Hand-over note: tips for the biology labs

I spent a day with a distributor who supplies research and hospital labs. They want a bench box of 96 disposable 200 µL pipette tips, box and tips together, at 500,000 filled boxes a year. Technicians take tips singly or twelve at a time, and refill the box.

**What it must fit**
- Multichannel pipettes: 8 rows of 12 at 9 mm pitch.
- The pipette's nose: 4.75 mm across at its end, widening 0.07 mm per mm, seated 7 mm into the tip. The ejector sleeve needs a collar 6.4 to 7.4 mm across outside.
- Racks they already own, with 5.8 mm holes. Tips must hang in those too.
- Narrow wells: the last 15 mm of a tip must enter a 3.5 mm opening.

**What it must do**
- Tips handle 1 to 200 µL, and liquid never reaches the nose.
- A row of twelve goes on with 300 N at most, and every tip seals. Each comes off with 20 N or less.
- The lid stays attached, and stays open by itself. Its catch frees at 3 to 12 N, with gloves on.
- Turned over while shut, the box keeps every tip in its place.
- Between refills the inside is wiped down to the floor, without tools. Anything that comes out for this takes under 10 N, but must not come up with a tip.
- Users see how many tips are left without opening it. 200 µL ware is coded yellow.

**Surroundings**
- Steam at 121 °C for 15 minutes, box shut and filled.
- Wiping with 70% ethanol or bleach.
- Tips touch samples, so nothing may leach from them.

**Limits**
- 135 mm long, 110 mm deep and 75 mm high, shut, with everything that sticks out.
- 130 g filled.
- Boxes stand flat and stack five high.

The designer's answer:

**What a row of twelve asks**

The hardest load isn't the weight of the box but the pipette. 300 N on twelve tips is 25 N each, on a deck full of holes. The second hard case is steam at 121 °C, which rules out much clear plastic. The third is quantity: 500,000 boxes need 48 million tips a year.

The grid spans 99 x 63 mm between centres. I need a floor under the tips, a deck that holds them, and a lid. One moulding could be deck and walls together, open underneath. It would save a piece, but the tip ends would hang over the open bench, and one shot can't give a yellow deck in clear walls. So I choose a closed clear base, a yellow tray that lifts out for wiping, and a clear lid.

All of it is polypropylene. Polystyrene is clearer but softens near 100 °C. Polycarbonate bears the steam, but I want a thin bending film in the latch, which polypropylene does better. It also stands ethanol and bleach. The tips get a medical grade, as they touch the sample. At these volumes every piece is injection moulded.

**A seal less than a millimetre long**

The tip's bore follows the nose's own taper, reckoned from 5.2 mm at the mouth. At 7 mm down it measures 5.2 - 7 x 0.07 = 4.71 mm, so the 4.75 mm nose stretches it by 0.04 mm. That is 0.85% strain, or about 11 MPa at a modulus of 1,300 MPa.

If the nose gripped over its whole 7 mm, the force would grow with the contact length. I therefore open the bore by 0.06 mm above a depth of about 6.4 mm. There it only guides, and the full squeeze acts on the last 0.6 mm. I estimate 22 N to seat a tip and 17 N to free it; both need testing.

Without a stop, a heavy hand would seat a tip deeper and make it harder to eject: 0.1 mm more also lengthens the grip from 0.6 to 0.7 mm, and asks 17 x 0.047 / 0.04 x 0.7 / 0.6 = 23 N. So at 7 mm the bore steps in from 4.71 to 4.4 mm, and the nose stops on that ledge. They overlap by 0.175 mm all round, or 2.5 mm². Even if the ledge took a tip's whole 25 N it would see 10 MPa, a third of the yield. A nose with a rounded edge has less to stand on, so the stop is to be tested on the labs' own pipettes.

Below the nose the bore runs to 4.3 mm at 17 mm, 1.7 mm at 42 mm and 0.5 mm at the end, 51 mm down. Those cones hold about 350 µL, so 200 µL stands some 10 mm short of the nose. 1 µL fills the last 2.7 mm, which is long enough to see. The end is 1 mm across outside, leaving a 0.25 mm wall. 15 mm up, the tip is 3.1 mm across.

The tip must stop in a 5.8 mm hole without wedging. A solid shoulder of 6.9 mm round the 4.3 mm bore would be 1.3 mm thick, against 0.55 mm for the wall beside it, and the slowest spot to cool. Ten fins with square ends do the job instead. Each is 0.35 mm thick and overlaps the flared mouth of my hole by 0.4 mm, so 25 N presses on 10 x 0.35 x 0.4 = 1.4 mm², or 18 MPa. Five fins would see 36 MPa, above the yield of about 30 MPa.

The tips are gated into the side of the rim, in a tool of 32 to 64 cavities. With 32 cavities and 8 s a shot, a year's tips take some 3,300 hours.

**Keeping the deck level**

The nose first touches at 6.4 mm and seats at 7 mm, so there is only 0.57 mm between no seal and a full one. If the middle of a row sinks that far, its tips don't seal. I allow 0.3 mm.

A plain plate won't do it: across the 78 mm opening even a solid 6 mm deck, taken as a beam 111 mm wide, sags 300 x 78³ / (48 x 1,300 x 2,000) = 1.1 mm. I use a 1.5 mm deck with eleven ribs across the box, one between each pair of columns, 17 mm deep in mid-span. They are 0.7 mm thick at the free edge and 1.0 mm at the root, with 0.5° of draft. One rib with its strip of deck has about 800 mm⁴, so 300 N over eleven ribs gives 27 x 78³ / (48 x 1,300 x 800) = 0.26 mm. At 13 mm deep throughout, they would sag nearly twice as much. Three ribs run lengthwise, one after every second row.

The deck's edge rests on the base's 1.5 mm wall. A 13 mm skirt locates it with 0.3 mm of play. Four beads on the skirt snap under four in the base, and the long walls bow 0.26 mm to let them by. I estimate 4.5 to 5 N, against 0.6 N for the filled tray.

At each end an ear passes through a notch in the base's flange and stands 1.7 mm clear of the wall for a fingertip. The shut lid lies on both ears, so the tray can't rise.

**Lid, hinge and latch**

The height adds up from the bench: 2.5 mm to the floor's upper face, 8 mm of air, 51 mm of tip, 2.8 mm to the ceiling and 1.2 mm of lid make 65.5 mm. Over the four middle tips the lid's gate dimple cuts the gap to 2.0 mm. An overturned tip can slide 2.8 mm at most, and stays in its hole.

For the hinge, base and lid could be one moulding joined by a film. But that film would be moulded flat and bent through 180° whenever the box is shut, including in the autoclave, where it would take a set. A metal pin is one more piece to fit. I choose two open knuckles that snap over 3 mm pins moulded on the base. Their 2.5 mm mouths spread once; the 3.3 mm bore then turns freely. The lid swings 192° and rests on the bench.

For the catch, a snap bead along the rim is simplest, but it lets go at the force the user opens it with. I prefer a hook that holds in one direction and comes off in another. A flap hangs from the lid's front on two films, 0.35 mm thick and 1.5 mm long, and its window drops over a lug on the base. A pull on the lid runs straight along the films. The user swings the flap outward, and its sill passes two small beads under the lug with just over 0.4 mm of squeeze. I estimate 7 N, and 5 to 10 N over the moulding scatter.

The films are moulded straight, as they hang when latched. Swung 55° to clear the lug, their skin strains 0.175 x 0.96 / 1.5 = 11%, so they yield, as a living hinge does. The lug's top is a 35° ramp that throws the flap out as the lid comes down, so one push, of 3 N by my estimate, shuts the lid and a thumb presses the flap home. A groove in the lug holds the lid's skirt from bowing outward.

**Tools and assembly**

The base has 2° of draft and the lid 1°. The base needs no slides: pins and lug lie on the parting line, and its 0.3 mm beads strip off the core. The tray's skirt can't give way in the steel, so a side core on each long side frees its beads. The lid needs a side core for each knuckle. Base and lid are gated in the middle, inside recesses 1 mm and 0.8 mm deep, so the clipped stubs touch neither bench nor the next box.

Nothing is bought in. The base stands on the bench, the tray is pressed in, 96 tips drop into their holes, the knuckles snap on, and the lid is shut and latched.

**Check against the brief**

- Grid of 8 x 12 at 9 mm: met.
- Size: met, 121 x 97.3 x 65.5 mm over hinge and lug.
- Mass: met, about 115 g.
- Collar: met as drawn, 7.2 mm. At the upper limit of 7.4 mm, scatter or a gate stub would carry it over; 0.2 mm is left for both, so the moulded rim's size is to be tested.
- Hanging in 5.8 mm holes: met; the neck is 5.4 mm and the fins 6.9 mm.
- 3.5 mm opening: met, 3.1 mm at 15 mm from the end.
- Volume: met for 200 µL; delivery of 1 µL to be tested.
- Row seated within 300 N and sealing: to be tested. I expect 264 N, but 0.26 mm of sag costs the middle tips 0.018 of their 0.04 mm squeeze. Once the outer noses stand on their ledges, a harder push can't make that up.
- Ejection within 20 N: to be tested, 17 N expected.
- Lid staying open: met, it lies on the bench.
- Lid staying attached: not met. The open lid's knuckle mouths face up, so a hand leaning on it pushes them off the pins. The hinge must be changed so that such a push can't free the lid. I have to work out which way the mouths can face, how the lid then goes on, and how the knuckles are moulded.
- Catch at 3 to 12 N: to be tested, also with gloves. The flap's lower edge hangs 6 mm off the wall for a fingertip.
- Overturned box: met by the gaps above.
- Tray out under 10 N, yet not with a tip: to be tested.
- Wiping to the floor without tools: met, as the tray lifts out by hand and leaves the base empty.
- Tips visible, yellow code: met.
- Nothing leaching from the tips: to be tested on the chosen grade.
- Ethanol and bleach: met by the material.
- 121 °C: the material bears it, but whether tray, latch and tip sockets keep their shape and fits is to be tested. Steam enters only round the ears, through about 7 mm² at each end, so sterilising and drying are to be tested too.
- Standing and stacking: met. The base stands on a flat border, and four boxes press on the lowest lid with 4 x 1.13 = 4.5 N, close to its walls, though nothing locates one box on the next.

I accept some weak spots. The flap may stand out a little after its first opening. The open lid nearly doubles the depth of bench taken.

The model that follows doesn't have the changed hinge yet. That holds up its release, as it alters the steel for base and lid.

design.py (build123d, millimetres) builds the pieces and their assembly, and ends with product, the parts list, where each made piece names the folder of its shop programs. Its other words: bodies: what moves as one, the first standing still; joins: how the copies of a body hold; joints: a tree, each at 0 in the pose drawn; after: joints that move first; holds_by: the pair that keeps a setting, or hand, or load; stops: copies that meet at the end of a range; order: each copy with the way it comes from, and how far; show: about six seconds of the product at work; comes_out: pulls right out; limbs: a latch, tab or flap that bends as part of its piece; carries: the load of its use; yearly: how many are made in a year; spec: the ratings, loads, sizes and flows of such a product.

FILE: design.py
"""Hinged box of 96 pipette tips, 200 microlitres: base, lid with latch, tray and tips."""
from itertools import pairwise
from math import radians, sqrt, tan

from build123d import *


wall, base_wall, play, rib_draft, lead_in = 1.2, 1.5, 0.3, 0.5, 0.5
pitch, columns, rows = 9, 12, 8  # pitch 9, for multichannel pipettes
grid = [(pitch * (c - (columns - 1) / 2), pitch * (r - (rows - 1) / 2)) for r in range(rows) for c in range(columns)]

# Base
base_l, base_w, base_r, base_draft, foot_r = 114, 81, 3.5, 2, 1.5  # outside, at the top
flange_l, flange_w, flange_r, flange_t = 118, 85, 3, 1.5
seat_z = 43  # the top of the flange carries tray and lid
flange_z = seat_z - flange_t
recess_l, recess_w, recess_h, recess_draft = 98, 65, 1, 60  # keeps the gate's stub and a bowed floor off the bench

# Lid
top_z, lid_draft, top_r = 65.5, 1, 1.5
rim_l, rim_w, rim_r = flange_l + 2 * (play + wall), flange_w + 2 * (play + wall), flange_r + play + wall
rim_z, rim_edge_r = 44.4, 0.8
dimple_d, dimple_floor_d, dimple_depth = 10, 8, 0.8
dimple_z = top_z - dimple_depth
pip_d, pip_h = 2.4, 0.3  # what is left of a sprue, which is clipped off inside its recess

# Hinge: two open knuckles snap over two pins
hinge_x, hinge_y, hinge_z = 36, 46.2, flange_z
open_angle = 192  # the open lid lies on the bench
pin_d, knuckle_bore, throat_w = 3, 3.3, 2.5
knuckle_l, knuckle_r, leg_h = 10, rim_z - hinge_z, 2
cheek_t, cheek_h = 1.5, 3
cheek_x = knuckle_l / 2 + play + cheek_t / 2
throat = (throat_w / 2, -sqrt(knuckle_bore**2 - throat_w**2) / 2)

# Latch: a flap on a living hinge, whose window snaps over the lug
lug_w, lug_z, lug_r, gusset_z = 6.5, 38.7, 0.8, 29
ridge, nose = (-45.3, 44), (-48.2, 42)  # y, z; the ramp between them throws the flap out as the lid comes down
heel_z, bead, bead_ramp = 40.4, (-46.7, 38.5), 0.6
flap_w, flap_y, flap_z, flap_r, flap_lean, flap_draft = 20, -45.2, 29, 1.5, 3, 1.5
window_w, window_draft = lug_w + 1, 3
sill_t, sill_bevel_h = 0.6, 1
film_t, film_l, film_z, film_r, crook_z = 0.35, 1.5, 43.1, 0.3, 43.7  # the film runs down from film_z
film_end = film_z - film_l
flap_top = film_end - (wall - film_t)
latch_y, latch_z, latch_angle = flap_y - film_t / 2, film_z - film_l / 2, 90
flap_clear = 55  # degrees at which the flap has passed the lug's nose

# Tray: its deck lies on the base's wall
deck_l, deck_w, deck_r, deck_t = 114, 81, 1.5, 1.5
skirt_h, skirt_t = 13, 1.2
rib_h, rib_t, rib_root_r, cell_r = 17, 0.7, 0.4, 0.8  # rib_t at the free edge
rib_rise = 70  # degrees off upright, at which the ribs' edges run up to the skirt
hole_d, hole_mouth_d = 5.8, 6.1  # tip hole 200
ear_span, ear_w = flange_l - 2 * play, 20  # under the lid's rim
snap_x, snap_l, snap_depth, snap_h, snap_ramp = 27, 20, 11, 0.3, 1.2  # its beads snap under those of the base

# Tip: depths are measured down from its mouth
tip_l, shoulder = 51, 17
socket_d, socket_taper, ledge_bore, cone_seat = 5.2, 0.07, 4.4, 7  # tip 200
seal_top, seal_ramp, relief = 6.4, 0.3, 0.06  # above its sealing band the bore just clears the seated cone
lip_d, lip_h, lip_blend, collar_wall = 7.2, 1, 0.6, 0.4
neck_d, neck_bore = 5.4, 4.3
nozzle_l, nozzle_d, nozzle_bore, orifice_d = 9, 2.4, 1.7, 0.5
end_d = 1  # 0.8 would leave a wall too thin to fill
fins, fin_t, fin_top_d, fin_end_d = 10, 0.35, 7.1, 6.9
tip_bore = [(socket_d / 2 + lead_in, 0),
            *[((socket_d + relief - socket_taper * depth) / 2, -depth) for depth in (lead_in, seal_top - seal_ramp)],
            *[((socket_d - socket_taper * depth) / 2, -depth) for depth in (seal_top, cone_seat)],
            (ledge_bore / 2, -cone_seat),  # a ledge, on which the pipette's nose stops
            (neck_bore / 2, -shoulder), (nozzle_bore / 2, nozzle_l - tip_l), (orifice_d / 2, -tip_l)]
tip_skin = [(lip_d / 2, 0), (lip_d / 2, -lip_h),
            *[((socket_d + relief - socket_taper * depth) / 2 + collar_wall, -depth) for depth in (lip_h + lip_blend, cone_seat)],
            (neck_d / 2, -shoulder), (nozzle_d / 2, nozzle_l - tip_l), (end_d / 2, -tip_l)]
mouth_z = seat_z + deck_t + shoulder
lift = 55  # takes a tip's end clear of its neighbours
mount_n, eject_n = 22, 17  # newtons that seat one tip on a pipette's cone, and free it


def slope(angle):
    return tan(radians(angle))


def under(z):
    """The level plane at z that faces down."""
    return Plane((0, 0, z), x_dir=(1, 0, 0), z_dir=(0, 0, -1))


def mirrored(points):
    """The whole outline of a shape of which the points are the right half."""
    return [*points, *[(-u, v) for u, v in reversed(points)]]


def flap_face(z):
    """y of the flap's inner face at height z."""
    return flap_y - (film_z - z) * slope(flap_lean)


def tub(plane, length, width, radius, depth, draft, edge_r, inset=0):
    """A drafted block with a rounded far edge; inset gives the room inside a wall of that thickness."""
    with BuildPart() as block:
        with BuildSketch(plane):
            RectangleRounded(length - 2 * inset, width - 2 * inset, radius - inset)
        extrude(amount=depth - inset, taper=draft)
        fillet(block.faces().sort_by(Axis(plane.origin, plane.z_dir))[-1].edges(), wall / 2 if inset else edge_r)
    return block.part


def base_form(inset=0):
    return tub(under(seat_z), base_l, base_w, base_r, seat_z, base_draft, foot_r, inset)


def lid_form(inset=0):
    return tub(Plane.XY.offset(seat_z), flange_l, flange_w, flange_r, top_z - seat_z, lid_draft, top_r, inset)


def knuckle():
    """An open ring about the hinge's axis, with a flared mouth, on a bridge from the lid's rim"""
    root = rim_w / 2 - rim_edge_r - hinge_y
    with BuildPart() as ring:
        with BuildSketch(Plane.YZ):
            Circle(knuckle_r)
            Rectangle(-root, knuckle_r, align=(Align.MAX, Align.MIN))
            Circle(knuckle_bore / 2, mode=Mode.SUBTRACT)
            Polygon(*mirrored([throat, (knuckle_bore / 2, -leg_h), (knuckle_r, -leg_h), (knuckle_r, -knuckle_r)]), align=None, mode=Mode.SUBTRACT)
        extrude(amount=knuckle_l / 2, both=True)
    return ring.part


def crook():
    """The room between the lid's rim and the flap's films, in y and z."""
    with BuildSketch() as room:
        Polygon((-rim_w / 2, seat_z), (flap_face(crook_z), crook_z), (flap_face(seat_z), seat_z), align=None)
        fillet(room.vertices().sort_by(Axis.Y)[-1], film_r)
    return room.sketch


def latch_flap():
    """It hangs from two shoulders on the lid's rim, by two straight films that take the latch's pull along their length."""
    root = -rim_w / 2 + rim_edge_r
    shoulder_edge, film_foot, leading_edge = (flap_face(rim_z) - film_t, rim_z), (flap_face(film_end) - film_t, film_end), (flap_face(flap_z), flap_z)
    with BuildPart() as flap:
        with BuildSketch(Plane.YZ) as side:
            Polygon((root, rim_z), shoulder_edge, film_foot, (flap_face(flap_top) - wall, flap_top), (flap_face(flap_z) - wall, flap_z),
                    leading_edge, (flap_face(seat_z), seat_z), (root, seat_z), align=None)
            add(crook(), mode=Mode.SUBTRACT)
            for corner, radius in ((shoulder_edge, rim_edge_r), (film_foot, 2 * film_r), (leading_edge, wall / 2)):
                fillet(side.vertices().sort_by_distance(corner)[0], radius)
        extrude(amount=flap_w / 2, both=True)
        with BuildSketch(Plane.XZ) as front:
            Polygon(*mirrored([(flap_w / 2, rim_z), (flap_w / 2, seat_z), (flap_w / 2 - (seat_z - flap_z) * slope(flap_draft), flap_z)]), align=None)
            fillet(front.vertices().group_by(Axis.Y)[0], flap_r)
            Polygon(*mirrored([(window_w / 2 + (rim_z - lug_z) * slope(window_draft), rim_z), (window_w / 2, lug_z)]), align=None, mode=Mode.SUBTRACT)
        extrude(amount=rim_w, mode=Mode.INTERSECT)

        # The sill is bevelled in front, so that the bead lies close before its edge
        with BuildSketch(Plane.YZ):
            Polygon((flap_face(lug_z) - sill_t, lug_z), (nose[0], lug_z), (flap_face(lug_z - sill_bevel_h) - wall, lug_z - sill_bevel_h), align=None)
        extrude(amount=window_w / 2, both=True, mode=Mode.SUBTRACT)
    return flap.part


def lug_pocket():
    """It cores the lug from below, and leaves two ribs."""
    with BuildPart() as pocket:
        with BuildSketch(Plane.YZ):
            Polygon((0, gusset_z), (0, flange_z - wall), (ridge[0], flange_z - wall), (ridge[0] - play, ridge[1] - base_wall),
                    (nose[0] + wall / 2, heel_z), (nose[0], heel_z), (nose[0], gusset_z), align=None)
        extrude(amount=lug_w / 2, both=True)
        with BuildSketch(Plane.XZ):
            Polygon(*mirrored([(lug_w / 2 - wall, seat_z), (lug_w / 2 - wall + (seat_z - gusset_z) * slope(rib_draft), gusset_z)]), align=None)
        extrude(amount=rim_w, mode=Mode.INTERSECT)
    return pocket.part


def latch_lug():
    """It hooks round the lid's skirt and keeps it from bowing; its ribs carry the beads and run down the wall as gussets"""
    root, hook_y = -base_w / 2 + wall, -rim_w / 2 - play
    with BuildPart() as lug:
        with BuildSketch(Plane.YZ) as side:
            with BuildLine():
                Polyline(bead, (bead[0] + bead_ramp, lug_z), (hook_y, lug_z), (root, gusset_z), (root, flange_z),
                         (hook_y, flange_z), (hook_y, seat_z - lead_in), ridge, nose, (nose[0], heel_z))
                TangentArc((nose[0], heel_z), bead, tangent=(0, -1))
            make_face()
            fillet([side.vertices().sort_by_distance(corner)[0] for corner in (ridge, nose)], lug_r)
        extrude(amount=lug_w / 2, both=True)
        with BuildSketch(Plane.XZ):
            Polygon(*mirrored([(lug_w / 2, ridge[1]), (lug_w / 2, flange_z), (lug_w / 2 - (flange_z - gusset_z) * slope(rib_draft), gusset_z)]), align=None)
        extrude(amount=rim_w, mode=Mode.INTERSECT)
        add(lug_pocket(), mode=Mode.SUBTRACT)
    return lug.part


def snap_beads(width, top, depth, way):
    """Four low ridges on the long faces of a drafted body that is so wide at its top; way 1 stands outward, -1 inward"""
    def face(down):
        return width / 2 - down * slope(base_draft)

    with BuildPart() as beads:
        with BuildSketch(Plane.YZ.offset(-snap_x), Plane.YZ.offset(snap_x)):
            Polygon((face(depth - snap_ramp), top - depth + snap_ramp), (face(depth) + way * snap_h, top - depth),
                    (face(depth + snap_ramp), top - depth - snap_ramp), (face(depth) - way * snap_h, top - depth), align=None)
            mirror(about=Plane.YZ)
        extrude(amount=snap_l / 2, both=True)
    return beads.part


def rib_lines(holes, step, span):
    """Where the tray's skirt and ribs run, along a side with so many holes: a rib after each step of them."""
    skirt = span / 2 - skirt_h * slope(base_draft) - skirt_t + rib_t / 2
    return [-skirt, *[pitch * (n - holes / 2) for n in range(step, holes, step)], skirt]


def make_base():
    root = base_w / 2 - wall
    with BuildPart() as base:
        add(base_form())
        with BuildSketch(under(seat_z)):
            RectangleRounded(flange_l, flange_w, flange_r)
        extrude(amount=flange_t)
        add(latch_lug())

        # Hinge pins, each between two gusseted cheeks
        for x in (-hinge_x, hinge_x):
            with BuildSketch(Plane.YZ.offset(x - cheek_x), Plane.YZ.offset(x + cheek_x)):
                Polygon((root, seat_z), (root, hinge_z - cheek_h), (hinge_y, hinge_z - pin_d / 2), (hinge_y, seat_z), align=None)
            extrude(amount=cheek_t / 2, both=True)
            with Locations((x, hinge_y, hinge_z)):
                Cylinder(pin_d / 2, 2 * cheek_x + cheek_t, rotation=(0, 90, 0))

        # Notches for the tray's ears; steam gets in round them, under the lid's skirt
        with BuildSketch(under(seat_z)):
            Rectangle(flange_l, ear_w + 2 * play)
        extrude(amount=flange_t, mode=Mode.SUBTRACT)

        add(base_form(base_wall), mode=Mode.SUBTRACT)
        add(snap_beads(base_w - 2 * base_wall, seat_z, snap_depth - snap_ramp, -1))

        # The floor is raised inside a standing border, and gated in its middle
        for z, mode in ((base_wall, Mode.ADD), (0, Mode.SUBTRACT)):
            with BuildSketch(Plane.XY.offset(z)):
                RectangleRounded(recess_l, recess_w, base_r)
            extrude(amount=recess_h, taper=recess_draft, mode=mode)
        with BuildSketch(under(recess_h)):
            Circle(pip_d / 2)
        extrude(amount=pip_h)
    return base.part


def make_lid():
    with BuildPart() as lid:
        with BuildSketch(Plane.XY.offset(flange_z)):
            RectangleRounded(rim_l, rim_w, rim_r)
        extrude(amount=rim_z - flange_z)
        fillet(lid.edges().group_by(Axis.Z)[-1], rim_edge_r)
        add(lid_form())
        add(lid_form(wall), mode=Mode.SUBTRACT)
        add(latch_flap())
        with Locations((-hinge_x, hinge_y, hinge_z), (hinge_x, hinge_y, hinge_z)):
            add(knuckle())

        # The rim's skirt goes over the base's flange, and is notched for the hinge cheeks and eased over the lug
        with BuildSketch(Plane.XY.offset(flange_z)):
            RectangleRounded(rim_l - 2 * wall, rim_w - 2 * wall, rim_r - wall)
            with Locations([(x + side * cheek_x, rim_w / 2) for x in (-hinge_x, hinge_x) for side in (-1, 1)]):
                Rectangle(cheek_t + 2 * play, 4 * wall)
        extrude(amount=flange_t, mode=Mode.SUBTRACT)
        with Locations((0, -rim_w / 2, flange_z)):
            Box(window_w, 4 * wall, 2 * play, mode=Mode.SUBTRACT)

        # Gate dimple, with the gate's pip in its middle
        dimple = [(0, top_z), (0, dimple_z), (dimple_floor_d / 2, dimple_z), (dimple_d / 2, top_z)]
        for drop, mode in ((wall, Mode.ADD), (0, Mode.SUBTRACT)):
            with BuildSketch(Plane.XZ):
                Polygon(*[(r, z - drop) for r, z in dimple], align=None)
            revolve(axis=Axis.Z, mode=mode)
        with BuildSketch(Plane.XY.offset(dimple_z)):
            Circle(pip_d / 2)
        extrude(amount=pip_h)
    return lid.part


def tip_hole():
    """Its lead-in is steep, to leave the tip's fins a flat seat"""
    with BuildPart() as hole:
        with BuildSketch(Plane.XZ):
            Polygon((0, deck_t), (0, 0), (hole_d / 2 + deck_t * slope(rib_draft), 0), (hole_d / 2, deck_t - lead_in), (hole_mouth_d / 2, deck_t), align=None)
        revolve(axis=Axis.Z)
    return hole.part


def make_tray():
    """The deck's underside is at z = 0."""
    skirt_l, skirt_w, skirt_r = base_l - 2 * (base_wall + play), base_w - 2 * (base_wall + play), base_r - base_wall - play
    xs, ys = rib_lines(columns, 1, skirt_l), rib_lines(rows, 2, skirt_w)
    with BuildPart() as tray:
        with BuildSketch(under(0)):
            RectangleRounded(skirt_l, skirt_w, skirt_r)
        extrude(amount=skirt_h, taper=base_draft)

        # Cored from below into cells of two holes, which leaves a grid of ribs that are deepest in mid-span
        with BuildSketch(under(-skirt_h)):
            RectangleRounded(2 * (xs[-1] - rib_t), 2 * (ys[-1] - rib_t), 2 * pitch)
        extrude(amount=rib_h - skirt_h, taper=rib_rise)
        for x0, x1 in pairwise(xs):
            for y0, y1 in pairwise(ys):
                mouth = Plane(((x0 + x1) / 2, (y0 + y1) / 2, -rib_h), x_dir=(1, 0, 0))
                add(tub(mouth, x1 - x0 - rib_t, y1 - y0 - rib_t, cell_r, rib_h, rib_draft, rib_root_r), mode=Mode.SUBTRACT)
        add(snap_beads(skirt_w, 0, snap_depth, 1))

        # An ear at each end: a finger lifts the tray by it, and the shut lid holds it down
        with BuildSketch(under(0)):
            RectangleRounded(ear_span, ear_w, deck_r)
            Rectangle(skirt_l - skirt_t, ear_w, mode=Mode.SUBTRACT)
        extrude(amount=wall)

        with BuildSketch():
            RectangleRounded(deck_l, deck_w, deck_r)
        extrude(amount=deck_t)
        with Locations(grid):
            add(tip_hole(), mode=Mode.SUBTRACT)
    return tray.part


def fin():
    """The tip stands on the square ends of its fins."""
    with BuildPart() as blade:
        with BuildSketch(Plane.XZ):
            Polygon((socket_d / 2 + collar_wall / 2, -lip_h), ((neck_bore + neck_d) / 4, -shoulder), (fin_end_d / 2, -shoulder), (fin_top_d / 2, -lip_h), align=None)
        extrude(amount=wall, both=True)
        with BuildSketch(Plane.YZ):
            Polygon(*mirrored([(fin_t / 2 + shoulder * slope(rib_draft), 0), (fin_t / 2, -shoulder)]), align=None)
        extrude(amount=lip_d, mode=Mode.INTERSECT)
    return blade.part


def make_tip():
    """The mouth is at z = 0, and the tip hangs down from it."""
    with BuildPart() as tip:
        with BuildSketch(Plane.XZ):
            Polygon(*tip_bore, *reversed(tip_skin), align=None)
        revolve(axis=Axis.Z)
        with PolarLocations(0, fins):
            add(fin())
    return tip.part


if __name__ == "__main__":
    base, lid, tray, tip = make_base(), make_lid(), make_tray(), make_tip()
    assembly = Compound(children=[
        Location() * base,  # Base-1
        Location() * lid,  # Lid-1
        Location((0, 0, seat_z)) * tray,  # Tray-1
        *[Location((x, y, mouth_z)) * tip for x, y in grid],  # Tip
    ])

tips = [f"Tip-{n + 1}" for n in range(len(grid))]
opened = {"latch": flap_clear, "lid": open_angle}
flap_edge = [0, flap_face(flap_z) - wall / 2, flap_z]
lid_edge = [hinge_x, -rim_w / 2, flange_z]
unsnapped = 3  # the tray's beads are clear of the base's
ear, deck_edge = [ear_span / 2 - wall / 2, 0, seat_z - wall], [deck_l / 2 - play, 0, seat_z + deck_t]
tip_lip = [grid[0][0], grid[0][1] - lip_d / 2, mouth_z - lip_h / 2]
product = {
    "name": "Box of 96 pipette tips, 200 microlitres",
    "yearly": 500000,
    "pieces": {
        "Base": {"folder": "base", "material": "PP", "finish": "clear"},
        "Lid": {"folder": "lid", "material": "PP", "finish": "clear"},
        "Tray": {"folder": "tray", "material": "PP", "finish": "#f2d431 plastic"},
        "Tip": {"folder": "tip", "material": "PP medical", "finish": "#f1eeb8 plastic"},
    },
    "bodies": {"base": ["Base-1"], "lid": ["Lid-1"], "tray": ["Tray-1", *tips[1:]], "tip": tips[:1]},
    # The snaps are those of the knuckles on their pins and of the tray's beads; the lid still turns, and the tray pulls out
    "joins": [["Lid-1", "Base-1", "snap"], ["Tray-1", "Base-1", "snap"], *[[name, "Tray-1", "rests"] for name in tips[1:]]],
    "joints": [
        {"name": "lid", "type": "hinge", "on": "base", "moves": "lid", "at": [0, hinge_y, hinge_z], "axis": [-1, 0, 0],
         "range": [0, open_angle], "after": {"latch": flap_clear}, "holds_by": "hand"},  # the latch keeps it shut, and the bench ends its swing
        # Tray and tip come right out; beads hold the tray, and its weight the tip
        {"name": "tray", "type": "slide", "on": "base", "moves": "tray", "at": [0, 0, seat_z], "axis": [0, 0, 1],
         "range": [0, lift], "after": opened, "comes_out": True, "holds_by": "hand"},
        {"name": "tip", "type": "slide", "on": "tray", "moves": "tip", "at": [*grid[0], seat_z + deck_t], "axis": [0, 0, 1],
         "range": [0, lift], "after": opened, "comes_out": True},
    ],
    "limbs": [
        {"name": "latch", "of": "Lid-1", "box": [[-flap_w, nose[0], flap_z - 1], [flap_w, -rim_w / 2 - play, latch_z]],
         "at": [0, latch_y, latch_z], "axis": [-1, 0, 0], "range": [0, latch_angle], "holds_by": ["Lid-1", "Base-1"]},
    ],
    "stops": [{"joint": "lid", "at": 0, "between": ["Lid-1", "Base-1"]}],
    "order": [
        {"put": ["Base-1"]},
        {"put": ["Tray-1"], "from": [0, 0, 1], "travel": 20},
        {"put": tips, "from": [0, 0, 1], "travel": lift},
        {"put": ["Lid-1"], "from": [0, 0, 1], "travel": lift},  # the flap rides out over the lug, and is then pressed home
    ],
    "show": [
        {"move": {"latch": flap_clear}, "seconds": 0.7},
        {"move": {"lid": open_angle}, "seconds": 1.3},
        {"move": {"tip": lift}, "seconds": 1.2},
        {"move": {"tip": 0}, "seconds": 1},
        {"move": {"lid": 0}, "seconds": 1.2},
        {"move": {"latch": 0}, "seconds": 0.6},
    ],
    "carries": [{"on": ["Tray-1"], "newtons": columns * mount_n}],  # a row of tips mounted at once, for a second or two
    "spec": {
        "size": [rim_l, 97, top_z], "grams": 115,
        "mates": [["Tip-1", "tip 200"], ["Tray-1", "tip hole 200"], ["Tray-1", "pitch 9"]],
        "wetted": tips[:1], "meets": ["water", "ethanol", "bleach", "autoclave"], "range_c": [2, 121],
        "acts": [
            {"act": "flip the latch flap up", "joint": "latch", "from": 0, "to": flap_clear, "grip": "Lid-1", "at": flap_edge, "hold": "Base-1",
             "by": [["Lid-1", "Base-1"]], "curve": [[0, 0], [5, 0.7], [25, 7], [29, 0.8], [flap_clear, 0.8]], "source": "worked"},
            {"act": "swing the lid open", "joint": "lid", "from": 0, "to": open_angle, "grip": "Lid-1", "at": lid_edge, "hold": "Base-1",
             "by": [], "curve": [[0, 0.11], [40, 0.06], [70, 0], [120, -0.09], [160, -0.12], [open_angle, -0.1]], "source": "worked"},
            {"act": "tip on", "mate": "tip cone 200", "from": 0, "to": cone_seat, "grip": "Tip-1", "at": [*grid[0], mouth_z], "hold": "Base-1",
             "by": ["the pipette's cone, wedged in the socket"], "curve": [[0, 0], [6.4, 0], [cone_seat, mount_n]], "source": "worked"},
            {"act": "lift the tip out", "joint": "tip", "from": 0, "to": lift, "grip": "Tip-1", "at": tip_lip, "hold": "Base-1",
             "by": [], "curve": [[0, 0.003], [lift, 0.003]], "source": "worked"},
            # Over the last 8 degrees the lug's ramp bends the hanging flap outward
            {"act": "swing the lid shut", "joint": "lid", "from": open_angle, "to": 0, "grip": "Lid-1", "at": lid_edge, "hold": "Base-1",
             "by": [["Lid-1", "Base-1"]], "source": "worked",
             "curve": [[open_angle, 0.1], [160, 0.12], [120, 0.09], [70, 0], [40, -0.06], [8.5, -0.11], [4, 1], [1.5, 3], [0, 0.4]]},
            {"act": "press the latch flap home", "joint": "latch", "from": flap_clear, "to": 0, "grip": "Lid-1", "at": flap_edge, "hold": "Base-1",
             "by": [["Lid-1", "Base-1"]], "curve": [[flap_clear, -0.3], [35, 1], [14, 4], [6, 1], [0, 0]], "source": "worked"},
            {"act": "tip eject", "mate": "tip cone 200", "from": 0, "to": 4, "grip": "Tip-1", "at": [*grid[0], mouth_z],
             "by": ["the pipette's cone, wedged in the socket"], "curve": [[0, 0], [1, 0], [1.05, eject_n], [1.6, 0], [4, 0]], "source": "worked"},
            {"act": "unsnap the tray", "joint": "tray", "from": 0, "to": unsnapped, "grip": "Tray-1", "at": ear, "hold": "Base-1",
             "by": [["Tray-1", "Base-1"]], "curve": [[0, 0.6], [snap_ramp, 5], [2 * snap_ramp, 0.6], [unsnapped, 0.6]], "source": "worked"},
            {"act": "lift the tray out", "joint": "tray", "from": unsnapped, "to": lift, "grip": "Tray-1", "at": ear, "hold": "Base-1",
             "by": [], "curve": [[unsnapped, 0.6], [lift, 0.6]], "source": "worked"},
            {"act": "press the tray home", "joint": "tray", "from": unsnapped, "to": 0, "grip": "Tray-1", "at": deck_edge, "hold": "Base-1",
             "by": [["Tray-1", "Base-1"]], "curve": [[unsnapped, -0.6], [2 * snap_ramp, -0.6], [snap_ramp, 4.5], [snap_ramp / 2, 0], [0, -0.6]], "source": "worked"},
        ],
    },
}
